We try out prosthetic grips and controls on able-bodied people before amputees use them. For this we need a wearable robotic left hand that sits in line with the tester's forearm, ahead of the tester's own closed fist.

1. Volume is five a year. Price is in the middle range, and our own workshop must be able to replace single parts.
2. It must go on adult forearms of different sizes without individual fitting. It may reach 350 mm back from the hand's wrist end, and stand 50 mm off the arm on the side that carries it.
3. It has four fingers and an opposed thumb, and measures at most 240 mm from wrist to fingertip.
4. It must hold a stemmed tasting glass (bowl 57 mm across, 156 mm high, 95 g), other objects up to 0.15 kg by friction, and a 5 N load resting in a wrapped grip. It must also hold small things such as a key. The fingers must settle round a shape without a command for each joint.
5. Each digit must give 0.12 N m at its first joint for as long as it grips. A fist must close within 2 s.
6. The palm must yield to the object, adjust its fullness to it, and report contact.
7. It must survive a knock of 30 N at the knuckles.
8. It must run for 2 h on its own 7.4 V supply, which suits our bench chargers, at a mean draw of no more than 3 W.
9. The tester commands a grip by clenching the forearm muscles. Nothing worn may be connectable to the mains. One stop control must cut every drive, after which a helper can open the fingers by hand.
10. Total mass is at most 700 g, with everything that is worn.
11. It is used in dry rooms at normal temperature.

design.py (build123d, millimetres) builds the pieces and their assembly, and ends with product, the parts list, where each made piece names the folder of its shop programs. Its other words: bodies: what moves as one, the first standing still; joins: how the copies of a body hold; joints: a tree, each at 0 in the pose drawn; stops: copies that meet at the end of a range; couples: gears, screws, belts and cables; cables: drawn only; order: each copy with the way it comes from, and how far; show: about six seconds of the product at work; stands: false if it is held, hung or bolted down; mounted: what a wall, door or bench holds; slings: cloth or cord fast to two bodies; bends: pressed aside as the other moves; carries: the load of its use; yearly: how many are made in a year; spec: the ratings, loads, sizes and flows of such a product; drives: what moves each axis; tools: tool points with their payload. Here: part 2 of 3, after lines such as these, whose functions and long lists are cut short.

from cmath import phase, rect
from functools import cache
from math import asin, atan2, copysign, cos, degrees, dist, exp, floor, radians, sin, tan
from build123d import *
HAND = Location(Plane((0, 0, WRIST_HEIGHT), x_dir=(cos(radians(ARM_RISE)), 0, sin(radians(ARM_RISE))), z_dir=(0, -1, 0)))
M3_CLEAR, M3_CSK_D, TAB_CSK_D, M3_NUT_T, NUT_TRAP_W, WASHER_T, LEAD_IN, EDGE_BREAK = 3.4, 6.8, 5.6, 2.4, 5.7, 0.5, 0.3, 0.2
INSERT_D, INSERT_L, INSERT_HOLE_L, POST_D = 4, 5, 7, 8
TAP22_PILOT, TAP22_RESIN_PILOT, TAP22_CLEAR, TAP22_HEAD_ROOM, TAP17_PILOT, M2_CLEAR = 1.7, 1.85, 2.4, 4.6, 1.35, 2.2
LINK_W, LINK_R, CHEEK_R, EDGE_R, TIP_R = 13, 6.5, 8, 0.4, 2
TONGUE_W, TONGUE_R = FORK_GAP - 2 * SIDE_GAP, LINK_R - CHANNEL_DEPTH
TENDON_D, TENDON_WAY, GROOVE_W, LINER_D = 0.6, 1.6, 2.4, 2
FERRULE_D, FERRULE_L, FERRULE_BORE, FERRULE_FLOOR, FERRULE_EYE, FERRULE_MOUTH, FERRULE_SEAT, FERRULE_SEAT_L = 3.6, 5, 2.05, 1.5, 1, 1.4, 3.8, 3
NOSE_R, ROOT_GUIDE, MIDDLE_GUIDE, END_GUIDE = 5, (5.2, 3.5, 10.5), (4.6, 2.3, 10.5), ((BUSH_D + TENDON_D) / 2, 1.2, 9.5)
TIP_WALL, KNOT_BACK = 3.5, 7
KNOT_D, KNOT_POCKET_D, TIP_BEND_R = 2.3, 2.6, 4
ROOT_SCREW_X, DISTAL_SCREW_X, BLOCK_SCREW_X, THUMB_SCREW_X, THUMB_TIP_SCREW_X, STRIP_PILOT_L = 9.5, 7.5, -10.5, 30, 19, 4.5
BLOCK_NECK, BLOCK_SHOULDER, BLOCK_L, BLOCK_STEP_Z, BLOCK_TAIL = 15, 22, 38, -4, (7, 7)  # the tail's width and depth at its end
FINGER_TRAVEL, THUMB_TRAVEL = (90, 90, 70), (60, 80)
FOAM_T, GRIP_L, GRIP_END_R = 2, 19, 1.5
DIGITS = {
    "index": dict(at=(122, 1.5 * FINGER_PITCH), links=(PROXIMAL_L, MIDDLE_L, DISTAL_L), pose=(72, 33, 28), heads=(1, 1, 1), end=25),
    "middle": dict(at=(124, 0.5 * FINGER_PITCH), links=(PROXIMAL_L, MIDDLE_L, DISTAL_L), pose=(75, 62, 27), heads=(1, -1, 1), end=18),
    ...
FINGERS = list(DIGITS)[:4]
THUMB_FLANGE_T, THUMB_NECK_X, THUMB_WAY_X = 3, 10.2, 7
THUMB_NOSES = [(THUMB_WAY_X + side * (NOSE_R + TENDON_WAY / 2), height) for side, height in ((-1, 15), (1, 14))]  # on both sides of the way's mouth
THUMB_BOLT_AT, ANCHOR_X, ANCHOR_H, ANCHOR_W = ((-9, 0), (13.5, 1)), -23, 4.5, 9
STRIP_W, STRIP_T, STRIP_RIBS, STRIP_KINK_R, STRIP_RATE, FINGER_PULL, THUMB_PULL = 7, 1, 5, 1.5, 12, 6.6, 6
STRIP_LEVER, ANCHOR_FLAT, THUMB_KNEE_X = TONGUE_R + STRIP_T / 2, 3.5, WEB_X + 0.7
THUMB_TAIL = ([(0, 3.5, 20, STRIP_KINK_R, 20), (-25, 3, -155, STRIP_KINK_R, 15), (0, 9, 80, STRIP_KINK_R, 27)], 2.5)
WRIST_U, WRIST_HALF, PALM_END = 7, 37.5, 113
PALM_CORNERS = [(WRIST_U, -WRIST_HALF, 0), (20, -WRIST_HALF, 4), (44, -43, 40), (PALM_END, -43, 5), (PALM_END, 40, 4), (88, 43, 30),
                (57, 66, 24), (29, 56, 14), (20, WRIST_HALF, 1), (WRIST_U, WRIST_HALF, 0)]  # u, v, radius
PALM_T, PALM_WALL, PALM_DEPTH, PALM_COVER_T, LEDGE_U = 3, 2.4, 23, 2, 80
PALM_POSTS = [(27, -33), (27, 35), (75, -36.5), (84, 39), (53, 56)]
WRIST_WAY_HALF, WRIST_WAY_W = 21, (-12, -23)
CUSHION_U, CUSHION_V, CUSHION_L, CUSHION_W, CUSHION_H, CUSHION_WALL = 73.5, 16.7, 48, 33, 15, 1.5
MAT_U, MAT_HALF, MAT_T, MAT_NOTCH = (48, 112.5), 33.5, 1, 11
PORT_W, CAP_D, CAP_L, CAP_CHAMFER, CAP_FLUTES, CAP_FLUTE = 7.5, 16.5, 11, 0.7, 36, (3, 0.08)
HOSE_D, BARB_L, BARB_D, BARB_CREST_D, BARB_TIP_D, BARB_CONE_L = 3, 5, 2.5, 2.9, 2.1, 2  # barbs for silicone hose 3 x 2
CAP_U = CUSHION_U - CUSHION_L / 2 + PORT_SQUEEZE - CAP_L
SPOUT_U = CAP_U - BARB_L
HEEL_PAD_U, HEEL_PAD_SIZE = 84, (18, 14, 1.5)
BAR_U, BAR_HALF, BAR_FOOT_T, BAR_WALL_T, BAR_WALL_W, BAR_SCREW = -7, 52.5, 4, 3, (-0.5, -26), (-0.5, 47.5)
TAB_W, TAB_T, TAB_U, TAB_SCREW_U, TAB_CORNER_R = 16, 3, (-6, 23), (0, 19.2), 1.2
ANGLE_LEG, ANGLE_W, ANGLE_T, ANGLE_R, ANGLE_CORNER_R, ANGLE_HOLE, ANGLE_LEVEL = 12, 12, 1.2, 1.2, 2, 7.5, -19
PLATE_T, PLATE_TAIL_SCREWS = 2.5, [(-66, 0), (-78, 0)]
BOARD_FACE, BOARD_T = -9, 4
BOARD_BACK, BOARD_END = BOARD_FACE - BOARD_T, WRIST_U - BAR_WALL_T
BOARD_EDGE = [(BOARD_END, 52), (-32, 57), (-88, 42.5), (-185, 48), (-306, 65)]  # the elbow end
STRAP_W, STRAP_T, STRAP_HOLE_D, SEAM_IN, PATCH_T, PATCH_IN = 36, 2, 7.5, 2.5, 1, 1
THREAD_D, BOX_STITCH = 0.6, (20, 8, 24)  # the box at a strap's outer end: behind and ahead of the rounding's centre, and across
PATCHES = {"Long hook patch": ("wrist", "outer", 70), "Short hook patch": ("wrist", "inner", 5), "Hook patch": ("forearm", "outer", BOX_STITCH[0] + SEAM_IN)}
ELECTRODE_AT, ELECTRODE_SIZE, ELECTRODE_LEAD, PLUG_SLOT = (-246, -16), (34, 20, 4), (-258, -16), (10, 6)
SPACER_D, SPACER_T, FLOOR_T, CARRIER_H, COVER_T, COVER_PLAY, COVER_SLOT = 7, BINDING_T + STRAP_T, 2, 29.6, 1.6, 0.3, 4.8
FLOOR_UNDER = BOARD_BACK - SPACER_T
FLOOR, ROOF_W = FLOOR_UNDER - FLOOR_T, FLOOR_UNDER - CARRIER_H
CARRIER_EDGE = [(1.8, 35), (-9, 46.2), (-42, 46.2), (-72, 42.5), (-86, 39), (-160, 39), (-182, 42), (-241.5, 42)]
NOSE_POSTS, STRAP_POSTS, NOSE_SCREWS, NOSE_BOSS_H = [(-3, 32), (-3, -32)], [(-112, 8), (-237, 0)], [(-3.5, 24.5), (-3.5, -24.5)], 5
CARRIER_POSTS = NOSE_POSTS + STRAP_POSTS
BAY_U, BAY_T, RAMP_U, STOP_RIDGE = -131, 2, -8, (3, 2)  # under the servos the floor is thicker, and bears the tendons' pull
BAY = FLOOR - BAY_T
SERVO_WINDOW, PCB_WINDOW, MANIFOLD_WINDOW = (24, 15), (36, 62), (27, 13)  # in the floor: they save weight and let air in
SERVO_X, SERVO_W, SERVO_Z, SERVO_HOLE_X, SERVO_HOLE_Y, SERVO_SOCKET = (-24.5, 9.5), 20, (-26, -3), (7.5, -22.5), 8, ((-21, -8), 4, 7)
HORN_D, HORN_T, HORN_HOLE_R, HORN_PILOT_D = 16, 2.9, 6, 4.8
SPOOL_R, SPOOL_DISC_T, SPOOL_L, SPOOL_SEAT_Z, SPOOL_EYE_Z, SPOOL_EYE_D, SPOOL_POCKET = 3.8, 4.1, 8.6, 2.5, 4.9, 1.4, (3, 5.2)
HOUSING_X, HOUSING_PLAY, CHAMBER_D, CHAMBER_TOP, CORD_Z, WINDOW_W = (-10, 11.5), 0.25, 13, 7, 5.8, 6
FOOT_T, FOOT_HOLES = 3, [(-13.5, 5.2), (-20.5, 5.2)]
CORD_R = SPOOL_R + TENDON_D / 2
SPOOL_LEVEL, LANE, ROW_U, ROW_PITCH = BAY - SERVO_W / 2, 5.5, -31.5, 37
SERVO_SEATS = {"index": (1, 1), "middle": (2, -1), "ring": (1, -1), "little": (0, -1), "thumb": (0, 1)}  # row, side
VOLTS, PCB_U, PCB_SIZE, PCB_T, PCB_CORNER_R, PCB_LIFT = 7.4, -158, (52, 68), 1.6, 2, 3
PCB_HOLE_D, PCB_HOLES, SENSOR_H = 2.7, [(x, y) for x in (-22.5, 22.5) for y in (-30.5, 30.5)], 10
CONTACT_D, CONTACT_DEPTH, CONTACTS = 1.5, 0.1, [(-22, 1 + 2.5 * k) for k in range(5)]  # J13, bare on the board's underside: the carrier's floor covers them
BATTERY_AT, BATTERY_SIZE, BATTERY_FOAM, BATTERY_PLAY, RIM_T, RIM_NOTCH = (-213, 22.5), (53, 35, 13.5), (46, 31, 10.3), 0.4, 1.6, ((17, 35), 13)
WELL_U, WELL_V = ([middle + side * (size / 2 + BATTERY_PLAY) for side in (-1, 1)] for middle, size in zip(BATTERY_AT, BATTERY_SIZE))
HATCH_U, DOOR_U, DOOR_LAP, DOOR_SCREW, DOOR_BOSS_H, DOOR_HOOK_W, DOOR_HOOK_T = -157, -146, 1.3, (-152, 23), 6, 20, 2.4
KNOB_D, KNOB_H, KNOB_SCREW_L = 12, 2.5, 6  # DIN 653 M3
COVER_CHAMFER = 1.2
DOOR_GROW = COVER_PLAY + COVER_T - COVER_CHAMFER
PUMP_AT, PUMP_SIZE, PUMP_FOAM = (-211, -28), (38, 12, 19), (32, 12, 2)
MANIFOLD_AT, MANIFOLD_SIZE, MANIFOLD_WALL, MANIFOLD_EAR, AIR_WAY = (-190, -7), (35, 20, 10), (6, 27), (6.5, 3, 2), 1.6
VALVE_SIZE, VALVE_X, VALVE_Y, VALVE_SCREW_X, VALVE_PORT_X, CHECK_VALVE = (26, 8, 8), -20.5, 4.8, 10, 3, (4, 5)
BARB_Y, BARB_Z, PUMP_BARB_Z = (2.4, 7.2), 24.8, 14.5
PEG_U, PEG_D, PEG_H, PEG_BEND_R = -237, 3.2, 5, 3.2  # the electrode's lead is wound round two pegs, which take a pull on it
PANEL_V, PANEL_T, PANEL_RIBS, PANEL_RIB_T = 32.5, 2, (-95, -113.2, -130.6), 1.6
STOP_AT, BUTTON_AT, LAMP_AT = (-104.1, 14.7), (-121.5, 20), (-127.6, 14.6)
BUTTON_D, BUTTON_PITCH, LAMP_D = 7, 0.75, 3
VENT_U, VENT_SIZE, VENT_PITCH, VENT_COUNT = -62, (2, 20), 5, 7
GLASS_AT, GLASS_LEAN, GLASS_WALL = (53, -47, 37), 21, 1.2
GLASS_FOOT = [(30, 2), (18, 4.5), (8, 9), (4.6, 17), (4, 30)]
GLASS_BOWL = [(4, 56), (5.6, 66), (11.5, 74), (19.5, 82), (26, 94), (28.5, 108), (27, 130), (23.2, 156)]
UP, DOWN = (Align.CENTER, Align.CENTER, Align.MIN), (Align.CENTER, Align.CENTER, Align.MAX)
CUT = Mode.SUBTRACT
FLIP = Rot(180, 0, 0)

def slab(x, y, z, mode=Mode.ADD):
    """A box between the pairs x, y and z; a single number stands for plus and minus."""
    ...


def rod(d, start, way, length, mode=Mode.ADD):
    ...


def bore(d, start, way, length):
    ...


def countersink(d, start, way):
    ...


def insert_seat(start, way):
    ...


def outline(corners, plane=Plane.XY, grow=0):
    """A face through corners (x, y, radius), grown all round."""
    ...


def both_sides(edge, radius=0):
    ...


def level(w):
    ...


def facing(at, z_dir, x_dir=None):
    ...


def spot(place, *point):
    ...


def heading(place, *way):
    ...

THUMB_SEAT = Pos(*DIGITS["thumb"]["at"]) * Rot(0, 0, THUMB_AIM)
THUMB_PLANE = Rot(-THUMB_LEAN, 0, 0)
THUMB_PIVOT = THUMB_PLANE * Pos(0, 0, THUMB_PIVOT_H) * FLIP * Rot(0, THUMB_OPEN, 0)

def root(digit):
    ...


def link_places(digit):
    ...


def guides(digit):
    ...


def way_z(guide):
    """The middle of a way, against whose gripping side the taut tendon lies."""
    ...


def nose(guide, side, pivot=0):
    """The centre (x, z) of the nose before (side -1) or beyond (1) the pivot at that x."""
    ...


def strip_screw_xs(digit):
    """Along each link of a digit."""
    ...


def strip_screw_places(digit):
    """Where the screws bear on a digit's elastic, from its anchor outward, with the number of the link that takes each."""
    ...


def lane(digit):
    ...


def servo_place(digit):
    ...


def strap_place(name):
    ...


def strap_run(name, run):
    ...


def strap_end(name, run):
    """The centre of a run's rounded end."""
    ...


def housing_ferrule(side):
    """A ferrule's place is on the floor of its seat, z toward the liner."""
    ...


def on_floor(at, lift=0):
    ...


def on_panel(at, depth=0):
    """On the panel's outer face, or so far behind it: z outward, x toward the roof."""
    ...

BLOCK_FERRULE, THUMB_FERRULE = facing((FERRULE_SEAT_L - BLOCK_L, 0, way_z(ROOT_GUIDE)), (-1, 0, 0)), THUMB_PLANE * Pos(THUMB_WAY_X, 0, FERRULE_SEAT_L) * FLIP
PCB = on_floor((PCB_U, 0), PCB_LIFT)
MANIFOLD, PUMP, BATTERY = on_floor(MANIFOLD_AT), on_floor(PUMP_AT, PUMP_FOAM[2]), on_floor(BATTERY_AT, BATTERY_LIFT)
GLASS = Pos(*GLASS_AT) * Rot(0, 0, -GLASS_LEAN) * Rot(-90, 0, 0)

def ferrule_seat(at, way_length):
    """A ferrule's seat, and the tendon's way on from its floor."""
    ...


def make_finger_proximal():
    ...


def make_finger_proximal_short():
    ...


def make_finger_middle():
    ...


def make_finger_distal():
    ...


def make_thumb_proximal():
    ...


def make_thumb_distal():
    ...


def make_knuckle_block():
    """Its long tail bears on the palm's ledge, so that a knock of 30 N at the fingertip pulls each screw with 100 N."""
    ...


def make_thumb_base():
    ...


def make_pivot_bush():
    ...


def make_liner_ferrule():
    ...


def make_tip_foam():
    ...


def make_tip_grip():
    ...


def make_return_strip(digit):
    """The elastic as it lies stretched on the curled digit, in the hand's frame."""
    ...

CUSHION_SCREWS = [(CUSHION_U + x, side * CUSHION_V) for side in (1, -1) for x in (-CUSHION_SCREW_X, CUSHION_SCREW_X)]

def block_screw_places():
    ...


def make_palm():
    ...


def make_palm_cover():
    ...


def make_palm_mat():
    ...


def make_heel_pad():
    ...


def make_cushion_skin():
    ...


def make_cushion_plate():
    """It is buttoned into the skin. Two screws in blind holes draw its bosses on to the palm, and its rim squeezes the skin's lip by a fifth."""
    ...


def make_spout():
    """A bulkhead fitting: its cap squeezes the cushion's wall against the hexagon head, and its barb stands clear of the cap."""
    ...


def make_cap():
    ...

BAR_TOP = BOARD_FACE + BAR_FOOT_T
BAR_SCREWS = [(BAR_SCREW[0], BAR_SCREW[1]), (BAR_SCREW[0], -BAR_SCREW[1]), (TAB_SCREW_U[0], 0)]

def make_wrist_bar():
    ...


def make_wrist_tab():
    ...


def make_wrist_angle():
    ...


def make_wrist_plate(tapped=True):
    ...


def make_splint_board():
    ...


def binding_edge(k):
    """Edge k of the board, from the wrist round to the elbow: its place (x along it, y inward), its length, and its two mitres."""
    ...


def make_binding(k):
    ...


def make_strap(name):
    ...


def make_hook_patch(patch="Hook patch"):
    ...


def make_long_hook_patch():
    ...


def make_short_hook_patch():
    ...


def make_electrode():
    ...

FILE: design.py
# ---------------------------------------------------------------- drive housing

def foot_screw_places(digit):
    """On the foot of a digit's spool housing, z toward the roof."""
    side = SERVO_SEATS[digit][1]
    return [servo_place(digit) * facing((x, -side * FOOT_T / 2, z), (0, -side, 0), (1, 0, 0)) for x, z in FOOT_HOLES]


def slab_at(place, x, y, z):
    """A box between the pairs x, y and z of a place that lies square to the piece."""
    slab(*zip(*[tuple(spot(place, *corner)) for corner in zip(x, y, z)]))


PEGS = [(PEG_U, ELECTRODE_LEAD[1] - k * PEG_BEND_R) for k in (1, 3)]
MANIFOLD_SCREWS = [(-MANIFOLD_SIZE[0] - MANIFOLD_EAR[0] / 2, y) for y in (VALVE_Y, -VALVE_Y)]
PANEL_U = (PANEL_RIBS[0] + PANEL_RIB_T / 2, PANEL_RIBS[-1] - PANEL_RIB_T / 2)


def make_carrier():
    corners, front = both_sides(CARRIER_EDGE, 3), CARRIER_EDGE[0][0]
    with BuildPart() as part:
        extrude(outline(corners, level(BAY)), amount=FLOOR_T + BAY_T, dir=(0, 0, 1))
        slab((BAY_U, CARRIER_EDGE[-1][0]), 2 * WRIST_HALF, (FLOOR, BAY), CUT)
        extrude(outline([(front, FLOOR, 0), (front, BAY, 0), (RAMP_U, BAY, 0)], Plane.XZ), amount=WRIST_WAY_HALF, both=True, mode=CUT)
        slab((TAB_SCREW_U[0] - 3, front), 3, (FLOOR_UNDER, BAY), CUT)
        for u, v in NOSE_SCREWS:
            rod(POST_D - 1, (u, v, FLOOR_UNDER), (0, 0, -1), NOSE_BOSS_H)
            bore(M3_CLEAR, (u, v, FLOOR_UNDER), (0, 0, -1), NOSE_BOSS_H)
        for digit, (row, side) in SERVO_SEATS.items():
            at, bay = servo_place(digit), side * SERVO_W / 2
            slab_at(at, (SERVO_X[0] + 1, HOUSING_X[0] - COVER_PLAY), (bay, side * FOOT_T / 2), (2.2, SPOOL_L))
            for screw in foot_screw_places(digit):
                bore(TAP22_PILOT, spot(screw, 0, 0, -FOOT_T), (0, 0, 1), 7.5)
            with BuildSketch(level(FLOOR_UNDER)):
                with Locations(tuple(spot(at, sum(SERVO_X) / 2, 0, sum(SERVO_Z) / 2))[:2]):
                    RectangleRounded(*SERVO_WINDOW, 3)
            extrude(amount=-FLOOR_T - BAY_T, mode=CUT)
            if row == 0:
                slab_at(at, (HOUSING_X[1], HOUSING_X[1] + STOP_RIDGE[0]), (bay, bay - side * STOP_RIDGE[1]), (SERVO_Z[1], SPOOL_L))
        with BuildSketch(level(FLOOR_UNDER)):
            with Locations((PCB_U, 0)):
                RectangleRounded(*PCB_WINDOW, 3)
            with Locations((MANIFOLD_AT[0] - MANIFOLD_SIZE[0] / 2, MANIFOLD_AT[1])):
                RectangleRounded(*MANIFOLD_WINDOW, 3)
        extrude(amount=-FLOOR_T, mode=CUT)
        for u, v in CARRIER_POSTS:
            rod(POST_D, (u, v, FLOOR_UNDER), (0, 0, -1), CARRIER_H)
            insert_seat((u, v, ROOF_W), (0, 0, 1))
        for u, v in STRAP_POSTS:
            insert_seat((u, v, FLOOR_UNDER), (0, 0, -1))
        slab(PANEL_U, (PANEL_V - PANEL_T, PANEL_V), (FLOOR, ROOF_W + COVER_PLAY))
        for u in PANEL_RIBS:
            slab((u - PANEL_RIB_T / 2, u + PANEL_RIB_T / 2), (PANEL_V, CARRIER_EDGE[4][1]), (FLOOR, ROOF_W + COVER_PLAY))
        with BuildSketch(on_panel(STOP_AT)):
            Rectangle(19.2, 12.9)  # panel cut-out of a 21 x 15 rocker switch
        extrude(amount=-PANEL_T, mode=CUT)
        for at, d in ((BUTTON_AT, BUTTON_D), (LAMP_AT, LAMP_D)):  # M7 push button, 3 mm lamp
            bore(d + 0.3, on_panel(at).position, (0, -1, 0), PANEL_T)
        for u, v in PEGS:
            rod(PEG_D, (u, v, FLOOR), (0, 0, -1), PEG_H)
        for top in [spot(PCB, x, y, 0) for x, y in PCB_HOLES] + [spot(MANIFOLD, x, y, MANIFOLD_EAR[1]) for x, y in MANIFOLD_SCREWS]:
            rod(5.6, top, (0, 0, 1), FLOOR - top.Z)
            bore(TAP22_PILOT, top, (0, 0, 1), FLOOR_UNDER - top.Z)
        with BuildSketch(level(FLOOR)):
            with Locations(BATTERY_AT):
                RectangleRounded(*[size + 2 * (BATTERY_PLAY + RIM_T) for size in BATTERY_SIZE[:2]], 3)
                Rectangle(*[size + 2 * BATTERY_PLAY for size in BATTERY_SIZE[:2]], mode=CUT)
        extrude(amount=ROOF_W - FLOOR)
        slab((WELL_U[1], WELL_U[1] + RIM_T), RIM_NOTCH[0], (FLOOR - RIM_NOTCH[1], ROOF_W), CUT)  # for the lead, and a fingertip
        hook = DOOR_HOOK_W / 2 + COVER_PLAY
        slab((WELL_U[0] - RIM_T, WELL_U[0]), (BATTERY_AT[1] - hook, BATTERY_AT[1] + hook), (ROOF_W + DOOR_HOOK_T + 1, ROOF_W), CUT)
    return part.part


def over_battery(grow, u, v):
    """The carrier's outline on the cover's outer face, grown all round: its corner behind u and beyond v."""
    with BuildSketch() as plan:
        add(outline(both_sides(CARRIER_EDGE, 3), grow=grow))
        with Locations((u, v)):
            RectangleRounded(2 * BATTERY_SIZE[0], 2 * BATTERY_SIZE[1], 2, align=(Align.MAX, Align.MIN), mode=Mode.INTERSECT)
    return level(ROOF_W - COVER_T) * plan.sketch


def make_drive_cover():
    corners, rim = both_sides(CARRIER_EDGE, 3), FLOOR_UNDER - 0.3
    with BuildPart() as part:
        extrude(outline(corners, level(rim), COVER_PLAY + COVER_T), amount=rim - ROOF_W + COVER_T, dir=(0, 0, -1))
        chamfer(part.edges().group_by(Axis.Z)[0], COVER_CHAMFER)
        extrude(outline(corners, level(rim), COVER_PLAY), amount=rim - ROOF_W, dir=(0, 0, -1), mode=CUT)
        slab((0, WRIST_U), WRIST_WAY_HALF, (rim, BAR_WALL_W[1] + 1), CUT)
        slab((CARRIER_EDGE[-1][0] - 5, CARRIER_EDGE[-1][0]), (ELECTRODE_LEAD[1] - 2, ELECTRODE_LEAD[1] + 2), (rim, FLOOR - 4), CUT)
        slab((PANEL_U[0] - PANEL_RIB_T, PANEL_U[1] + PANEL_RIB_T), (PANEL_V, 2 * PANEL_V), (rim, ROOF_W), CUT)
        extrude(over_battery(-RIM_T, HATCH_U, WELL_V[0]), amount=COVER_T, dir=(0, 0, 1), mode=CUT)
        slab(WELL_U, WELL_V, (ROOF_W, ROOF_W - COVER_T), CUT)
        rod(POST_D, (*DOOR_SCREW, ROOF_W - COVER_T), (0, 0, 1), DOOR_BOSS_H)
        insert_seat((*DOOR_SCREW, ROOF_W - COVER_T), (0, 0, 1))
        with BuildSketch(level(ROOF_W)):
            with Locations(*NOSE_POSTS):
                Circle(M3_CLEAR / 2)
            with Locations(*STRAP_POSTS):
                SlotOverall(COVER_SLOT, M3_CLEAR)
            with Locations((VENT_U, 26), (VENT_U, -26), (PUMP_AT[0], -18)):
                with GridLocations(VENT_PITCH, 0, VENT_COUNT, 1):
                    SlotOverall(VENT_SIZE[1], VENT_SIZE[0], rotation=90)
        extrude(amount=-COVER_T, mode=CUT)
    return part.part


def make_battery_door():
    face, edge = ROOF_W - COVER_T, WELL_U[0] + COVER_PLAY
    hook = [(edge, face, 0), (edge + DOOR_HOOK_T, face, 0), (edge + DOOR_HOOK_T, ROOF_W + DOOR_HOOK_T, 0), (WELL_U[0] - RIM_T, ROOF_W + DOOR_HOOK_T, 0),
            (WELL_U[0] - RIM_T, ROOF_W + RIM_T + 0.1, 0), (edge, ROOF_W - COVER_PLAY + 0.1, 0)]
    with BuildPart() as part:
        extrude(over_battery(DOOR_GROW, DOOR_U, WELL_V[0] - DOOR_LAP), amount=COVER_T, dir=(0, 0, -1))
        chamfer(part.edges().group_by(Axis.Z)[0], 0.6)
        extrude(outline(hook, Plane.XZ.offset(-BATTERY_AT[1])), amount=DOOR_HOOK_W / 2, both=True)
        bore(M3_CLEAR, (*DOOR_SCREW, face), (0, 0, -1), COVER_T)
    return part.part


def make_spool():
    """The tendon passes an eye in the barrel and is knotted in its hollow end. About a turn of it stays on the barrel when the digit is straight."""
    with BuildPart() as part:
        Cylinder(HORN_D / 2, SPOOL_DISC_T, align=UP)
        Cylinder(SPOOL_R, SPOOL_L, align=UP)
        chamfer(part.edges().group_by(Axis.Z)[-1], LEAD_IN)
        bore(HORN_PILOT_D + 0.3, (0, 0, 0), (0, 0, 1), 1.8)
        with BuildSketch(level(SPOOL_SEAT_Z)):
            with PolarLocations(HORN_HOLE_R + 2, 2, start_angle=90):
                SlotCenterToCenter(4, 4.2)
        extrude(amount=SPOOL_DISC_T - SPOOL_SEAT_Z, mode=CUT)
        for y in (HORN_HOLE_R, -HORN_HOLE_R):
            bore(M2_CLEAR, (0, y, 0), (0, 0, 1), SPOOL_SEAT_Z)
        bore(SPOOL_POCKET[0], (0, 0, SPOOL_L), (0, 0, -1), SPOOL_POCKET[1])
        bore(SPOOL_EYE_D, (0, 0, SPOOL_EYE_Z), (1, 0, 0), SPOOL_R)
    return part.part


def make_spool_housing():
    """It carries a servo and seats its liner's ferrule, either way up. It closes round both ends of the barrel by less than half a cord, so a slack tendon stays on."""
    half, step = SERVO_W / 2, SPOOL_DISC_T + HOUSING_PLAY
    with BuildPart() as part:
        slab(HOUSING_X, half, (SERVO_Z[1], SPOOL_L))
        slab((SERVO_X[0], HOUSING_X[0]), half, (SERVO_Z[1], 0))
        slab((SERVO_X[0], HOUSING_X[0]), FOOT_T / 2, (0, SPOOL_L))
        bore(HORN_D + 0.6, (0, 0, SERVO_Z[1]), (0, 0, 1), step - SERVO_Z[1])
        countersink(HORN_D + 0.6 + 2 * LEAD_IN, (0, 0, SERVO_Z[1]), (0, 0, 1))
        bore(CHAMBER_D, (0, 0, step), (0, 0, 1), CHAMBER_TOP - step)
        bore(2 * (SPOOL_R + HOUSING_PLAY), (0, 0, CHAMBER_TOP), (0, 0, 1), SPOOL_L)
        slab(WINDOW_W / 2, half, (step, CHAMBER_TOP), CUT)  # for threading the tendon
        for side in (1, -1):
            ferrule_seat(housing_ferrule(side), HOUSING_X[1] - FERRULE_SEAT_L)
            for x in SERVO_HOLE_X:
                bore(M2_CLEAR, (x, side * SERVO_HOLE_Y, SERVO_Z[1]), (0, 0, 1), SPOOL_L - SERVO_Z[1])
        for x, z in FOOT_HOLES:
            bore(TAP22_CLEAR, (x, -FOOT_T / 2, z), (0, 1, 0), FOOT_T)
    return part.part


def make_servo():
    along, depth, reach = SERVO_SOCKET
    with BuildPart() as part:
        slab(SERVO_X, SERVO_W / 2, SERVO_Z)
        fillet(part.edges().filter_by(Axis.Z), 1.5)
        bore(HORN_PILOT_D + 0.06, (0, 0, 0), (0, 0, -1), 12)
        for side in (1, -1):
            slab(along, (side * SERVO_W / 2, side * (SERVO_W / 2 - depth)), (SERVO_Z[0], SERVO_Z[0] + reach), CUT)  # a three-pin bus socket in each side
            for x in SERVO_HOLE_X:
                bore(1.6, (x, side * SERVO_HOLE_Y, SERVO_Z[1]), (0, 0, -1), 8)
    return part.part


def make_servo_horn():
    with BuildPart() as part:
        Cylinder(HORN_D / 2, HORN_T, align=DOWN)
        rod(HORN_PILOT_D, (0, 0, 1.5), (0, 0, -1), 13.3)
        for y in (HORN_HOLE_R, -HORN_HOLE_R):
            bore(2, (0, y, 0), (0, 0, -1), HORN_T)
    return part.part


def make_controller_board():
    with BuildPart() as part:
        with BuildSketch():
            RectangleRounded(*PCB_SIZE, PCB_CORNER_R)
            with Locations(*PCB_HOLES):
                Circle(PCB_HOLE_D / 2, mode=CUT)
        extrude(amount=PCB_T)
        for x, y in CONTACTS:
            bore(CONTACT_D, (x, y, 0), (0, 0, 1), CONTACT_DEPTH)
    return part.part


def make_manifold():
    """The pump feeds both valves through the middle, each through a check valve of its own; each valve feeds its cushion and its pressure sensor."""
    (length, width, height), wall, low = MANIFOLD_SIZE, MANIFOLD_WALL[0], 2
    barbs = [(side * y, BARB_Z) for side in (1, -1) for y in BARB_Y] + [(0, PUMP_BARB_Z)]
    with BuildPart() as part:
        slab((-length, 0), width / 2, (0, height))
        slab((-wall, 0), width / 2, (0, MANIFOLD_WALL[1]))
        slab((-length - MANIFOLD_EAR[0], -length), width / 2, (MANIFOLD_EAR[1], MANIFOLD_EAR[1] + MANIFOLD_EAR[2]))
        for y, z in barbs:
            rod(BARB_D, (0, y, z), (1, 0, 0), BARB_L - BARB_CONE_L)
            add(Solid.make_cone(BARB_CREST_D / 2, BARB_TIP_D / 2, BARB_CONE_L, Plane((BARB_L - BARB_CONE_L, y, z), z_dir=(1, 0, 0))))
            bore(1.1, (BARB_L, y, z), (-1, 0, 0), BARB_L + wall / 2)
        feed, out = VALVE_X - VALVE_PORT_X, VALVE_X + VALVE_PORT_X
        ways = [((feed, -VALVE_Y, low), (feed, VALVE_Y, low)), ((feed, 0, low), (-wall / 2, 0, low)), ((-wall / 2, 0, low), (-wall / 2, 0, PUMP_BARB_Z))]
        for side in (1, -1):
            y = side * VALVE_Y
            ways += [((feed, y, low), (feed, y, height)), ((out, y, low), (out, y, height)), ((out, y, low), (-wall / 2, y, low)),
                     ((-wall / 2, y, low), (-wall / 2, y, BARB_Z)), ((-wall / 2, side * BARB_Y[0], BARB_Z), (-wall / 2, side * BARB_Y[1], BARB_Z))]
            bore(CHECK_VALVE[0] + 0.1, (feed, y, height), (0, 0, -1), CHECK_VALVE[1])
            for x in (VALVE_X - VALVE_SCREW_X, VALVE_X + VALVE_SCREW_X):
                bore(TAP22_RESIN_PILOT, (x, y, height), (0, 0, -1), 6)
        for a, b in ways:
            slab(*[(min(p, q) - AIR_WAY / 2, max(p, q) + AIR_WAY / 2) for p, q in zip(a, b)], CUT)
        for x, y in MANIFOLD_SCREWS:
            bore(TAP22_CLEAR, (x, y, 0), (0, 0, 1), height)
    return part.part


def make_valve():
    with BuildPart() as part:
        Box(*VALVE_SIZE, align=UP)
        chamfer(part.edges().filter_by(Axis.Z), 0.6)
        for side in (1, -1):
            bore(TAP22_CLEAR, (side * VALVE_SCREW_X, 0, 0), (0, 0, 1), VALVE_SIZE[2])
            bore(1.2, (side * VALVE_PORT_X, 0, 0), (0, 0, 1), 3)
        bore(1.2, (VALVE_PORT_X, 0, VALVE_SIZE[2]), (0, 0, -1), 3)  # exhaust
    return part.part


def make_pump():
    length, width, height = PUMP_SIZE
    with BuildPart() as part:
        Box(length, width, height, align=UP)
        fillet(part.edges().filter_by(Axis.X), 2)
        for z in (height - 5, 5):  # outlet, inlet
            rod(HOSE_D, (length / 2, 0, z), (1, 0, 0), BARB_L)
            bore(1.5, (length / 2 + BARB_L, 0, z), (-1, 0, 0), BARB_L)
    return part.part


def make_battery():
    with BuildPart() as part:
        Box(*BATTERY_SIZE, align=UP)
        fillet(part.edges().filter_by(Axis.X), 2)
    return part.part


def foam_pad(size):
    with BuildPart() as part:
        with BuildSketch():
            RectangleRounded(*size[:2], 1)
        extrude(amount=size[2])
    return part.part


def make_battery_foam():
    return foam_pad(BATTERY_FOAM)


def make_pump_foam():
    return foam_pad(PUMP_FOAM)


def make_stop_switch():
    with BuildPart() as part:
        slab(10.5, 7.5, (0, 2))
        slab(9.5, 6.35, (-11, 0))
        for x in (-3.5, 3.5):
            slab((x - 0.4, x + 0.4), 2.4, (-17.1, -11))
        extrude(outline([(-8.3, 2, 0), (8.3, 2, 0), (8.3, 5.1, 0), (0, 3.1, 0), (-8.3, 3.1, 0)], Plane.XZ), amount=5, both=True)
    return part.part


def make_grip_button():
    with BuildPart() as part:
        Cylinder(4.75, 10, align=DOWN)
        Cylinder(BUTTON_D / 2, 6, align=UP)
        Cylinder(2, 10, align=UP)
        for x in (-2.2, 2.2):
            slab((x - 0.8, x + 0.8), 0.3, (-15, -10))
    return part.part


def make_panel_nut(thread, across):
    with BuildPart() as part:
        with BuildSketch():
            RegularPolygon(across / 2, 6, major_radius=False)
            Circle(thread / 2, mode=CUT)
        extrude(amount=2)
    return part.part


def make_lamp():
    with BuildPart() as part:
        Cylinder(LAMP_D / 2, 5.16, align=UP)
        fillet(part.edges().group_by(Axis.Z)[-1], LAMP_D / 2 - 0.1)
        Cylinder(1.9, 1, align=UP)
        for x in (-1.25, 1.25):
            slab((x - 0.25, x + 0.25), 0.25, (-4, 0))
    return part.part


def make_glass():
    with BuildPart() as part:
        with BuildSketch(Plane.XZ):
            with BuildLine():
                inside = [(r - GLASS_WALL, z + GLASS_WALL * (z < 100)) for r, z in GLASS_BOWL[:2:-1]] + [(0, GLASS_BOWL[2][1] + 3)]
                Polyline(inside[-1], (0, 0), (GLASS_FOOT[0][0], 0), GLASS_FOOT[0])
                Spline(*GLASS_FOOT, tangents=((-1, 0.15), (0, 1)))
                Line(GLASS_FOOT[-1], GLASS_BOWL[0])
                Spline(*GLASS_BOWL, tangents=((0, 1), (-0.16, 1)))
                Line(GLASS_BOWL[-1], inside[0])
                Spline(*inside, tangents=((0.16, -1), (-1, 0)))
            make_face()
        revolve(axis=Axis.Z)
    return part.part


# ---------------------------------------------------------------- standard parts

def turned(*points):
    with BuildPart() as part:
        with BuildSketch(Plane.XZ):
            Polygon(*points, align=None)
        revolve(axis=Axis.Z)
    return part.part


def make_screw(d, length, head_d, head_h, tapping=False, socket=0):
    """A pan or button head screw; with a negative head_h, countersunk."""
    tip = [(0.1 * d, -length), (d / 2, 0.8 * d - length)] if tapping else [(0.38 * d, -length), (d / 2, 0.12 * d - length)]
    top, side = max(head_h, 0), head_h * (0.15 if socket else 0.45)
    with BuildPart() as part:
        with BuildSketch(Plane.XZ):
            with BuildLine():
                if head_h < 0:
                    Polyline((0, 0), (0, -length), *tip, (d / 2, head_h), (head_d / 2, 0), close=True)
                else:
                    crown = (head_d * (0.21 if socket else 0.29), head_h)
                    Polyline(crown, (0, head_h), (0, -length), *tip, (d / 2, 0), (head_d / 2, 0), (head_d / 2, side))
                    RadiusArc((head_d / 2, side), crown, -head_d / 2)
            make_face()
        revolve(axis=Axis.Z)
        with BuildSketch(level(top)):
            if socket:
                RegularPolygon(socket / 2, 6, major_radius=False)
            else:
                Rectangle(head_d * 0.52, d * 0.22)
                Rectangle(d * 0.22, head_d * 0.52)
        extrude(amount=-abs(head_h) * 0.6, mode=CUT)
    return part.part


def make_door_screw():
    return turned((0, -KNOB_SCREW_L), (1.1, -KNOB_SCREW_L), (1.5, 0.4 - KNOB_SCREW_L), (1.5, 0), (KNOB_D / 2, 0), (KNOB_D / 2, KNOB_H - LEAD_IN), (KNOB_D / 2 - LEAD_IN, KNOB_H), (0, KNOB_H))


def make_nut():  # ISO 4032 M3
    with BuildPart() as part:
        with BuildSketch():
            RegularPolygon(2.75, 6, major_radius=False)
        extrude(amount=M3_NUT_T)
        add(turned((1.5, 0), (2.7, 0), (3.3, 0.4), (3.3, M3_NUT_T - 0.4), (2.7, M3_NUT_T), (1.5, M3_NUT_T)), mode=Mode.INTERSECT)
    return part.part


def ring(bore_d, outer_d, z0, z1):
    return turned((bore_d / 2, z0), (outer_d / 2, z0), (outer_d / 2, z1), (bore_d / 2, z1))


# ---------------------------------------------------------------- places of the copies, in the hand's frame

HINGES = [(digit, k) for digit in DIGITS for k in range(len(DIGITS[digit]["links"]))]
LONG_PIVOT = ("little", 2)
SHORT_PIVOTS = [hinge for hinge in HINGES if hinge != LONG_PIVOT]
SIDES = (1, -1)
SPOOL_WRAP = 540  # degrees of tendon round the spool up to its eye


def pivot_place(digit, k):
    """On a link's pivot, z toward the screw's head."""
    return link_places(digit)[k] * Rot(-90 * DIGITS[digit]["heads"][k], 0, 0)


def grip_place(digit):
    return link_places(digit)[-1] * Pos(DIGITS[digit]["links"][-1] - GRIP_L / 2, 0, LINK_R)


def spool_place(digit):
    return servo_place(digit) * Rot(0, 0, SERVO_SEATS[digit][1] * (90 + SPOOL_WRAP))


def port_place(side, u):
    return facing((u, side * CUSHION_V, PORT_W), (1, 0, 0))


def angle_place(side):
    return Pos(WRIST_U, side * WRIST_HALF, ANGLE_LEVEL) * (Location() if side > 0 else FLIP)


def valve_place(side):
    return MANIFOLD * Pos(VALVE_X, -side * VALVE_Y, MANIFOLD_SIZE[2])


def binding_places(k):
    over = Pos(0, 0, 2 * BOARD_FACE - BOARD_T) * FLIP
    return [binding_edge(k)[0], over * binding_edge(k)[0]][:1 + (k < len(BOARD_EDGE) - 1)]


def patch_place(patch):
    return strap_end(*PATCHES[patch][:2]) * Pos(0, 0, -STRAP_T / 2 - PATCH_T)

def ferrule_places(digit):
    """At the spool, and at the digit's root."""
    return [servo_place(digit) * housing_ferrule(SERVO_SEATS[digit][1]), THUMB_SEAT * THUMB_FERRULE if digit == "thumb" else root(digit) * BLOCK_FERRULE]


STRIP_SCREWS = [(digit, at, k) for digit in DIGITS for at, k in strip_screw_places(digit)]
SPOOL_SCREWS = [spool_place(digit) * Pos(0, y, SPOOL_SEAT_Z) for digit in DIGITS for y in (HORN_HOLE_R, -HORN_HOLE_R)]
BAR_BOLTS = [Pos(u, v, BAR_TOP) for u, v in BAR_SCREWS[:2]]
TAB_BOLTS = [Pos(TAB_SCREW_U[0], 0, BAR_TOP + TAB_T), Pos(TAB_SCREW_U[1], 0, TAB_T)]
THUMB_BOLTS = [THUMB_SEAT * Pos(x, y, THUMB_FLANGE_T) for x, y in THUMB_BOLT_AT]
SIDE_BOLTS = [angle_place(side) * facing((ANGLE_HOLE, ANGLE_T, 0), (0, 1, 0), (1, 0, 0)) for side in SIDES]
WALL_BOLTS = [angle_place(side) * facing((ANGLE_T, ANGLE_HOLE, 0), (1, 0, 0), (0, 1, 0)) for side in SIDES]
NUTS = [*[at * Pos(0, 0, -THUMB_FLANGE_T - PALM_T) * FLIP for at in THUMB_BOLTS], *[at * Pos(0, 0, -ANGLE_T - PALM_WALL) * FLIP * Rot(0, 0, 90) for at in SIDE_BOLTS],
        *[at * Pos(0, 0, -ANGLE_T - BAR_WALL_T) * FLIP for at in WALL_BOLTS], Pos(TAB_SCREW_U[1], 0, -PALM_T) * FLIP]
INSERTS = [*[Pos(u, v, -PALM_DEPTH) * FLIP for u, v in PALM_POSTS], *[Pos(u, v, ROOF_W) * FLIP for u, v in CARRIER_POSTS], *[Pos(u, v, FLOOR_UNDER) for u, v in STRAP_POSTS],
           Pos(*DOOR_SCREW, ROOF_W - COVER_T) * FLIP]
COVER_SCREWS = [*[Pos(u, v, -PALM_DEPTH - PALM_COVER_T) * FLIP for u, v in PALM_POSTS], *[Pos(u, v, ROOF_W - COVER_T) * FLIP for u, v in CARRIER_POSTS]]
NOSE_BOLTS = [Pos(u, v, FLOOR_UNDER - NOSE_BOSS_H) * FLIP for u, v in NOSE_SCREWS]
CARRIER_TAPPERS = [*[PCB * Pos(x, y, PCB_T) for x, y in PCB_HOLES], *[MANIFOLD * Pos(x, y, sum(MANIFOLD_EAR[1:])) for x, y in MANIFOLD_SCREWS]]
MEDIUM_TAPPERS = [*[at for digit in DIGITS for at in foot_screw_places(digit)], *[Pos(u, v, -PALM_T) * FLIP for u, v in CUSHION_SCREWS]]
FRONT_SERVO_SCREWS, REAR_SERVO_SCREWS = ([servo_place(digit) * Pos(x, side * SERVO_HOLE_Y, z) for digit in DIGITS for side in SIDES] for x, z in zip(SERVO_HOLE_X, (SPOOL_L, 0)))
VALVE_SCREWS = [valve_place(side) * Pos(x, 0, VALVE_SIZE[2]) for side in SIDES for x in (VALVE_SCREW_X, -VALVE_SCREW_X)]
HEEL_PAD = facing((HEEL_PAD_U, PALM_CORNERS[2][1], -2 - HEEL_PAD_SIZE[1] / 2), (0, -1, 0), (1, 0, 0))


def copies(piece, places):
    return [HAND * at * piece for at in places]


if __name__ == "__main__":
    pan_m3 = lambda length: make_screw(3, length, 5.6, 2.4)
    sunk_m3 = lambda length: make_screw(3, length, 6.72, -1.86, socket=2)
    tapper = lambda d, length: make_screw(d, length, round(1.9 * d, 1), round(0.83 * d, 1), tapping=True)
    nut, washer = make_nut(), ring(3.2, 7, 0, WASHER_T)
    assembly = Compound(children=[
        HAND * make_splint_board(),  # Splint board-1
        *copies(make_binding(0), binding_places(0)),  # Binding at wrist
        *copies(make_binding(1), binding_places(1)),  # Binding at fist
        *copies(make_binding(2), binding_places(2)),  # Binding at waist
        *copies(make_binding(3), binding_places(3)),  # Binding at forearm
        *copies(make_binding(4), binding_places(4)),  # Binding at elbow
        HAND * strap_place("wrist") * make_strap("wrist"),  # Wrist strap-1
        HAND * strap_place("forearm") * make_strap("forearm"),  # Forearm strap-1
        HAND * patch_place("Long hook patch") * make_long_hook_patch(),  # Long hook patch-1
        HAND * patch_place("Short hook patch") * make_short_hook_patch(),  # Short hook patch-1
        HAND * patch_place("Hook patch") * make_hook_patch(),  # Hook patch-1
        HAND * Pos(*ELECTRODE_AT, BOARD_FACE) * make_electrode(),  # Muscle electrode-1
        HAND * make_wrist_bar(),  # Wrist bar-1
        HAND * make_wrist_tab(),  # Wrist tab-1
        HAND * Pos(0, 0, BOARD_BACK - PLATE_T) * make_wrist_plate(),  # Wrist plate-1
        *copies(make_wrist_angle(), map(angle_place, SIDES)),  # Wrist angle
        HAND * make_palm(),  # Palm-1
        HAND * make_palm_cover(),  # Palm cover-1
        HAND * make_palm_mat(),  # Palm mat-1
        HAND * HEEL_PAD * make_heel_pad(),  # Heel pad-1
        *copies(make_cushion_plate(), [Pos(CUSHION_U, side * CUSHION_V, MAT_T) for side in SIDES]),  # Cushion plate
        *copies(make_cushion_skin(), [Pos(CUSHION_U, side * CUSHION_V, MAT_T) for side in SIDES]),  # Cushion skin
        *copies(make_spout(), [port_place(side, SPOUT_U) * FLIP for side in SIDES]),  # Spout
        *copies(make_cap(), [port_place(side, CAP_U) for side in SIDES]),  # Cap
        *copies(make_knuckle_block(), map(root, FINGERS)),  # Knuckle block
        *copies(make_finger_proximal(), [link_places(finger)[0] for finger in FINGERS[:3]]),  # Finger proximal
        HAND * link_places("little")[0] * make_finger_proximal_short(),  # Finger proximal short-1
        *copies(make_finger_middle(), [link_places(finger)[1] for finger in FINGERS]),  # Finger middle
        *copies(make_finger_distal(), [link_places(finger)[2] for finger in FINGERS]),  # Finger distal
        HAND * THUMB_SEAT * make_thumb_base(),  # Thumb base-1
        HAND * link_places("thumb")[0] * make_thumb_proximal(),  # Thumb proximal-1
        HAND * link_places("thumb")[1] * make_thumb_distal(),  # Thumb distal-1
        *copies(make_tip_foam(), map(grip_place, DIGITS)),  # Tip foam
        *copies(make_tip_grip(), [grip_place(digit) * Pos(0, 0, FOAM_T) for digit in DIGITS]),  # Tip grip
        HAND * make_return_strip("index"),  # Index return strip-1
        HAND * make_return_strip("middle"),  # Middle return strip-1
        HAND * make_return_strip("ring"),  # Ring return strip-1
        HAND * make_return_strip("little"),  # Little return strip-1
        HAND * make_return_strip("thumb"),  # Thumb return strip-1
        *copies(tapper(1.7, 5), [at for _, at, _ in STRIP_SCREWS]),  # Strip screw
        *copies(make_pivot_bush(), [pivot_place(*hinge) for hinge in HINGES]),  # Pivot bush
        *copies(make_liner_ferrule(), [at for digit in DIGITS for at in ferrule_places(digit)]),  # Liner ferrule
        *copies(washer, [pivot_place(*hinge) * Pos(0, 0, LINK_W / 2) for hinge in HINGES]),  # Pivot washer
        *copies(pan_m3(16), [pivot_place(*hinge) * Pos(0, 0, LINK_W / 2 + WASHER_T) for hinge in SHORT_PIVOTS]),  # Pivot screw
        HAND * pivot_place(*LONG_PIVOT) * Pos(0, 0, LINK_W / 2 + WASHER_T) * pan_m3(20),  # Long pivot screw-1
        *copies(nut, [pivot_place(*hinge) * FLIP * Pos(0, 0, LINK_W / 2) for hinge in HINGES]),  # Pivot nut, thread lock
        *copies(tapper(2.2, 16), block_screw_places()),  # Block screw
        *copies(tapper(2.2, 13), VALVE_SCREWS),  # Long tapping screw
        *copies(tapper(2.2, 9.5), MEDIUM_TAPPERS),  # Medium tapping screw
        *copies(tapper(2.2, 6.5), CARRIER_TAPPERS),  # Short tapping screw
        *copies(pan_m3(10), THUMB_BOLTS + TAB_BOLTS[1:]),  # Pan screw
        *copies(pan_m3(12), BAR_BOLTS),  # Bar screw
        HAND * TAB_BOLTS[0] * make_screw(3, 14, TAB_CSK_D, -1.3),  # Tab screw-1
        *copies(make_screw(3, 8, 5.7, 1.65, socket=2), SIDE_BOLTS + WALL_BOLTS + COVER_SCREWS + NOSE_BOLTS),  # Button screw
        *copies(sunk_m3(12), [Pos(u, v, BOARD_FACE) for u, v in STRAP_POSTS]),  # Carrier screw
        *copies(sunk_m3(6), [Pos(u, v, BOARD_FACE) for u, v in PLATE_TAIL_SCREWS]),  # Plate screw
        *copies(nut, NUTS),  # Nut, thread lock
        *copies(ring(3, INSERT_D, -INSERT_L, 0), INSERTS),  # Insert
        *copies(ring(3.2, SPACER_D, 0, SPACER_T), [Pos(u, v, FLOOR_UNDER) for u, v in STRAP_POSTS]),  # Spacer
        HAND * make_carrier(),  # Carrier-1
        HAND * make_drive_cover(),  # Drive cover-1
        *copies(make_servo(), map(servo_place, DIGITS)),  # Servo
        *copies(make_servo_horn(), map(spool_place, DIGITS)),  # Servo horn
        *copies(make_spool(), map(spool_place, DIGITS)),  # Spool
        *copies(make_screw(2, 5, 4, 1.6), SPOOL_SCREWS),  # Spool screw, thread lock
        *copies(make_spool_housing(), map(servo_place, DIGITS)),  # Spool housing
        *copies(tapper(2, 16), FRONT_SERVO_SCREWS),  # Long servo screw
        *copies(tapper(2, 8), REAR_SERVO_SCREWS),  # Short servo screw
        HAND * PCB * make_controller_board(),  # Controller board-1
        HAND * MANIFOLD * make_manifold(),  # Manifold-1
        *copies(ring(1.2, CHECK_VALVE[0], -CHECK_VALVE[1], 0), [valve_place(side) * Pos(-VALVE_PORT_X, 0, 0) for side in SIDES]),  # Check valve
        *copies(make_valve(), map(valve_place, SIDES)),  # Valve
        HAND * on_floor(PUMP_AT) * make_pump_foam(),  # Pump foam-1
        HAND * PUMP * make_pump(),  # Pump-1
        HAND * BATTERY * make_battery(),  # Battery-1
        *copies(make_battery_foam(), [on_floor(BATTERY_AT), Pos(*BATTERY_AT, ROOF_W - COVER_T)]),  # Battery foam
        HAND * make_battery_door(),  # Battery door-1
        HAND * INSERTS[-1] * Pos(0, 0, COVER_T) * make_door_screw(),  # Door screw-1
        HAND * on_panel(STOP_AT) * make_stop_switch(),  # Stop switch-1
        HAND * on_panel(BUTTON_AT, PANEL_T) * Rot(0, 0, 90) * make_grip_button(),  # Grip button-1
        HAND * on_panel(BUTTON_AT) * Rot(0, 0, 90) * make_panel_nut(BUTTON_D, 10),  # Button nut-1
        HAND * on_panel(LAMP_AT, PANEL_T + 1) * make_lamp(),  # Lamp-1
        HAND * GLASS * make_glass(),  # Glass-1
    ])


# ---------------------------------------------------------------- bodies, joints and drives

def world(point):
    return [round(c, 3) for c in spot(HAND, *point)]


def toward(way):
    return [round(c, 4) for c in heading(HAND, *way)]


def named(piece, *numbers):
    return [f"{piece}-{n}" for n in numbers]


def number(digit):
    return list(DIGITS).index(digit) + 1


def body(digit, k):
    return "frame" if k < 0 else f"{digit} {(('proximal', 'distal') if digit == 'thumb' else ('proximal', 'middle', 'distal'))[k]}"


def joint(digit, k):
    return f"{digit} {(('base', 'end joint') if digit == 'thumb' else ('knuckle', 'middle joint', 'end joint'))[k]}"


def link(digit, k):
    if digit == "thumb":
        return ("Thumb proximal-1", "Thumb distal-1", "Thumb base-1")[k]
    return "Finger proximal short-1" if (digit, k) == ("little", 0) else f"{('Finger proximal', 'Finger middle', 'Finger distal', 'Knuckle block')[k]}-{number(digit)}"


def pivot(digit, k):
    """Bush, washer, screw and nut of a hinge."""
    n = HINGES.index((digit, k)) + 1
    screw = "Long pivot screw-1" if (digit, k) == LONG_PIVOT else f"Pivot screw-{SHORT_PIVOTS.index((digit, k)) + 1}"
    return f"Pivot bush-{n}", f"Pivot washer-{n}", screw, f"Pivot nut, thread lock-{n}"


def strip(digit):
    return f"{digit.capitalize()} return strip-1"


def strip_screws(digit, k):
    return [f"Strip screw-{n}" for n, (owner, _, j) in enumerate(STRIP_SCREWS, 1) if (owner, j) == (digit, k)]


def last(digit):
    return len(DIGITS[digit]["links"]) - 1


def travel(digit, k):
    pose = DIGITS[digit]["pose"][k]
    return [-pose, (THUMB_TRAVEL if digit == "thumb" else FINGER_TRAVEL)[k] - pose]


@cache
def in_thumb_base(x, z):
    """A point of the thumb's base, about its pivot."""
    return spot(THUMB_PIVOT.inverse() * THUMB_PLANE, x, 0, z)


def chord(inner, x, z, angle):
    """Length and lever of a line from a point before a hinge to the point x, z of the link beyond it, which is bent by the angle."""
    outer = spot(Rot(0, -angle, 0), x, 0, z)
    return (outer - inner).length, inner.cross(outer).length / (outer - inner).length


def tendon_rounds(digit, angles):
    """All that a tendon can lie on from its ferrule to the fingertip, as (centre, radius, link), and the pivots. Points are x + z i about the digit's root;
    a radius reaches the tendon's middle, and is negative where the tendon passes on the gripping side."""
    reach, flat = NOSE_R + TENDON_D / 2, lambda point: complex(point.X, point.Z)
    if digit == "thumb":
        rounds = [(flat(in_thumb_base(*at)), side * reach, -1) for at, side in zip([(THUMB_WAY_X, FERRULE_SEAT_L), *THUMB_NOSES], (0, -1, 1))]
    else:
        rounds = [(flat(BLOCK_FERRULE.position), 0, -1)]
    pivots, along = [0], 1
    for k, (guide, length, angle) in enumerate(zip(guides(digit), DIGITS[digit]["links"], angles)):
        rounds += [(pivots[k] + along * complex(*nose(guide, -1)), reach, k - 1)] * ((digit, k) != ("thumb", 0))
        along *= rect(1, radians(angle))
        rounds += [(pivots[k], -guide[0], k - 1), (pivots[k] + along * complex(*nose(guide, 1)), reach, k)]
        pivots.append(pivots[k] + along * length)
    return rounds + [(pivots[-1] + along * complex(-KNOT_BACK - TIP_BEND_R, way_z(guide)), 0, k)], pivots


@cache
def taut(digit, angles):
    """The rounds that the taut tendon lies on, its direction after each, and the angle through which it has turned by then."""
    rounds = tendon_rounds(digit, angles)[0]
    while True:
        aims = [rect(1, phase(b - a) - asin((rb - ra) / abs(b - a))) for (a, ra, _), (b, rb, _) in zip(rounds, rounds[1:])]
        wraps = [phase(b / a) * copysign(1, radius) for a, b, (_, radius, _) in zip(aims, aims[1:], rounds[1:])]
        if min(wraps) >= 0:
            return rounds, aims, [sum(wraps[:n]) for n in range(len(aims))]
        del rounds[1 + wraps.index(min(wraps))]


def tendon_at(digit, k, angle):
    """The tendon's lever about a hinge, and the share of its pull that friction leaves there; the other hinges are bent in proportion."""
    pose = DIGITS[digit]["pose"]
    angles = tuple(a * angle / pose[k] for a in pose)
    rounds, aims, turned_by = taut(digit, angles)
    n = max(n for n, (_, _, owner) in enumerate(rounds) if owner < k)
    centre, radius, _ = rounds[n]
    return ((centre - tendon_rounds(digit, angles)[1][k]) / aims[n]).imag - radius, exp(-TENDON_FRICTION * turned_by[n])


def tendon_torque(digit, k, angle, pull):
    lever, left = tendon_at(digit, k, angle)
    return pull * left * lever


def strip_span(digit, k, angle):
    """Length and lever of the elastic between the screws on both sides of a hinge."""
    xs = strip_screw_xs(digit)
    if (digit, k) == ("thumb", 0):
        length, lever = chord(in_thumb_base(ANCHOR_X + ANCHOR_FLAT, ANCHOR_H + STRIP_T / 2), THUMB_KNEE_X, -STRIP_LEVER, angle)
        return ANCHOR_FLAT + length + xs[0][0] - THUMB_KNEE_X, lever
    before = DIGITS[digit]["links"][k - 1] - xs[k - 1][-1] if k else -BLOCK_SCREW_X
    return before + STRIP_LEVER * radians(angle) + xs[k][0], STRIP_LEVER


def strip_free(digit, k):
    """How far apart the two holes of that span are pierced in the slack tape."""
    angle, pull = DIGITS[digit]["pose"][k], THUMB_PULL if digit == "thumb" else FINGER_PULL
    length, lever = strip_span(digit, k, angle)
    return round(length / (1 + tendon_torque(digit, k, angle, pull) / lever / STRIP_RATE), 1)


def strip_torque(digit, k, angle):
    length, lever = strip_span(digit, k, angle)
    return STRIP_RATE * (length / strip_free(digit, k) - 1) * lever


def strip_holes(digit):
    """From hole to hole of the slack tape; between the first link's two screws it isn't stretched."""
    (near, far), spans = strip_screw_xs(digit)[0], [strip_free(digit, k) for k in range(last(digit) + 1)]
    return [spans[0], far - near, *spans[1:]]


def strip_cut(digit):
    """A strip's free length, with its loose ends."""
    tail = sum(row[1] + radians(abs(row[2])) * (row[3] + STRIP_T / 2) for row in THUMB_TAIL[0]) + THUMB_TAIL[1] if digit == "thumb" else BLOCK_NECK - 1 + BLOCK_SCREW_X
    return round(tail + sum(strip_holes(digit)) + DIGITS[digit]["end"] - strip_screw_xs(digit)[-1][0])


def share(digit, k):
    """The degrees that a joint turns for each degree of the digit's first joint, as its strip is pierced."""
    return DIGITS[digit]["pose"][k] / DIGITS[digit]["pose"][0]


@cache
def wind(digit):
    """The spool's degrees for each degree of the digit's first joint."""
    pose = DIGITS[digit]["pose"]
    return sum(tendon_at(digit, k, angle + 0.5)[0] for k in range(len(pose)) for angle in range(pose[k])) / pose[0] / CORD_R


def left_for_grip(digit, servo_torque):
    """The N m at a digit's first joint that are left past the liner, the noses and the strip, at its worst angle."""
    pull, (start, end) = TENDON_YIELD * 1000 * servo_torque / CORD_R, travel(digit, 0)
    return floor(min(tendon_torque(digit, 0, angle, pull) - strip_torque(digit, 0, angle) for angle in range(0, end - start + 1, 5)) / 10) / 100


# The servo gives 1.15 N m an ampere through 14 ohms, and would stall at 0.6 N m on 7.4 V. It regulates its own current: 0.16 A (0.18 N m, 0.36 W) for as long as it grips,
# and never more than the 0.22 A that is stored in it as its limit. It reports current, angle and temperature, and shuts down at 50 C.
SERVO_RATED, SERVO_PEAK, SERVO_SPEED = 0.18, 0.25, 235  # N m; degrees a second against the strips
TENDON_YIELD, TENDON_FRICTION = 0.8, 0.12  # the share of the pull that is left past the liner; the cord's friction on noses and grooves
GLASS_WAY, GLASS_TRAVEL = (0.5, 0.75, 1), 130

bodies = {"frame": ["Splint board-1"]}
for digit, k in HINGES:
    grips = [f"Tip foam-{number(digit)}", f"Tip grip-{number(digit)}"] * (k == last(digit))
    bodies[body(digit, k)] = [link(digit, k), *pivot(digit, k), *strip_screws(digit, k), *grips]
for digit in DIGITS:
    n = number(digit)
    bodies[f"{digit} spool"] = [f"Servo horn-{n}", f"Spool-{n}", *named("Spool screw, thread lock", 2 * n - 1, 2 * n)]
bodies["glass"] = ["Glass-1"]

joints = [{"name": joint(digit, k), "type": "hinge", "on": body(digit, k - 1), "moves": body(digit, k), "at": world(link_places(digit)[k].position),
           "axis": toward(heading(root(digit), 0, -1, 0)), "range": travel(digit, k)} for digit, k in HINGES]
joints += [{"name": f"{digit} spool", "type": "hinge", "on": "frame", "moves": f"{digit} spool", "at": world(servo_place(digit).position), "axis": toward((0, -1, 0))} for digit in DIGITS]
OPEN = {joint(digit, 0): travel(digit, 0)[0] for digit in DIGITS}
joints.append({"name": "glass", "type": "slide", "on": "frame", "moves": "glass", "at": world(GLASS_AT), "axis": toward(GLASS_WAY), "range": [0, GLASS_TRAVEL], "loose": True, "after": OPEN})

# One servo winds each digit's tendon, which curls all its joints; the strip on its back opens them. A fist takes 24.5 mm of tendon: 340 degrees of the spool, in 1.45 s.
# The servo counts turns without end, and at each start winds in until its current rises: that takes up the knots' error and the cord's creep.
drives = [{"joint": joint(digit, 0), "by": [f"Servo-{number(digit)}", f"Servo horn-{number(digit)}"], "rated": left_for_grip(digit, SERVO_RATED),
           "peak": left_for_grip(digit, SERVO_PEAK), "speed": round(SERVO_SPEED / wind(digit))} for digit in DIGITS]
couples = [{"follows": f"{digit} spool", "drive": joint(digit, 0), "ratio": round(wind(digit), 2), "cable": True} for digit in DIGITS]
couples += [{"follows": joint(digit, k), "drive": joint(digit, 0), "ratio": share(digit, k), "cable": True} for digit, k in HINGES if k]
stops = [{"joint": joint(digit, k), "at": end, "between": [link(digit, k), link(digit, k - 1)]} for digit, k in HINGES for end in travel(digit, k)]

slings = [[strip(digit), body(digit, 0), body(digit, 1)] for digit in FINGERS] + [[strip("thumb"), "frame", body("thumb", 0)]]
bends = [[strip(digit), copy] for digit in DIGITS for copy in bodies[body(digit, last(digit))]]


def closed(**angles):
    """Each digit's first joint at an angle from straight."""
    return {joint(digit, 0): angle - DIGITS[digit]["pose"][0] for digit, angle in angles.items()}


# Small things are held in the key grip: the index finger curls first, and the thumb's pad presses on its back with 3 N.
# The thumb has no swing, so its pad never faces the index finger's, and the hand has no fingertip pinch.
show = [{"move": OPEN, "seconds": 1}, {"move": {"glass": GLASS_TRAVEL}, "seconds": 0.5}, {"move": closed(middle=86, ring=78, little=73), "seconds": 1.1},
        {"move": closed(index=90), "seconds": 1}, {"move": closed(thumb=34), "seconds": 0.5}, {"move": closed(thumb=15), "seconds": 0.3},
        {"move": OPEN, "seconds": 1.1}, {"move": {"glass": 0}, "seconds": 0.5}, {"move": dict.fromkeys(OPEN, 0), "seconds": 1.1}]


# ---------------------------------------------------------------- tendons, seams, air lines and leads

def via(point, way, on="frame", place=Location()):
    return [on, world(spot(place, *point)), toward(heading(place, *way))]


def liner_way(digit):
    """From the ferrule in the spool housing through the wrist and the hollow palm to the ferrule at the digit's root."""
    (start, end), row = ferrule_places(digit), SERVO_SEATS[digit][0]
    way = [via((0, 0, z), (0, 0, 1), place=start) for z in (FERRULE_FLOOR, FERRULE_L + 0.5 + row * ROW_PITCH)]
    way += [via((u, lane(digit), WRIST_WAY_W[1] + LINER_D), (1, 0, 0)) for u in (CARRIER_EDGE[0][0], WRIST_U + 2)]
    way += [via((44, 28, -18), (1, 0.9, 0.25))] * (digit == "thumb")
    return way + [via((0, 0, z), (0, 0, -1), place=end) for z in (FERRULE_L + 2, FERRULE_FLOOR)]


def through_digit(digit):
    """Where the tendon meets and leaves each round."""
    (rounds, aims, _), way = taut(digit, DIGITS[digit]["pose"]), []
    for (centre, radius, k), before, after in zip(rounds, aims[:1] + aims, aims + aims[-1:]):
        for aim in (before, after) if abs((after - before) * radius) > TENDON_D else (after,):
            point = centre - 1j * radius * aim
            way.append(via((point.real, 0, point.imag), (aim.real, 0, aim.imag), body(digit, k), root(digit)))
    return way


def tendon_way(digit):
    side, at, steps = SERVO_SEATS[digit][1], servo_place(digit), 12
    way = [via((x, 0, SPOOL_EYE_Z), (1, 0, 0), f"{digit} spool", spool_place(digit)) for x in (0, SPOOL_R - 0.5)]
    way += [via((CORD_R, 0, SPOOL_EYE_Z + (CORD_Z - SPOOL_EYE_Z) * k / steps), (0, -side, 0), f"{digit} spool", at * Rot(0, 0, side * (90 + SPOOL_WRAP * (1 - k / steps)))) for k in range(1, steps)]
    way += liner_way(digit) + through_digit(digit)
    knot, tip = DIGITS[digit]["links"][-1] - KNOT_BACK, link_places(digit)[-1]
    return way + [via((knot, 0, z), (0, 0, -1), body(digit, last(digit)), tip) for z in (way_z(END_GUIDE) - TIP_BEND_R, -TONGUE_R)]


def stitch(at, x, y, way):
    return via((x, y, (STRAP_T + THREAD_D) / 2), way, place=at)


def hem(name, run):
    """The seam round a strap's run, from the board's edge out and back. It also holds the edges of the hook patch."""
    y = STRAP_W / 2 - SEAM_IN
    stations = [(strap_place(name) * at, tan(radians(skew))) for arc in strap_run(name, run)[1::2] for at, skew in (arc[0], arc[len(arc) // 2], arc[-1])]
    way = [stitch(at, y * slant, y, (1, 0, 0)) for at, slant in stations]
    way += [stitch(strap_end(name, run) * Rot(0, 0, -turn), 0, y, (1, 0, 0)) for turn in range(0, 181, 45)]
    return way + [stitch(at, -y * slant, -y, (-1, 0, 0)) for at, slant in stations[::-1]]
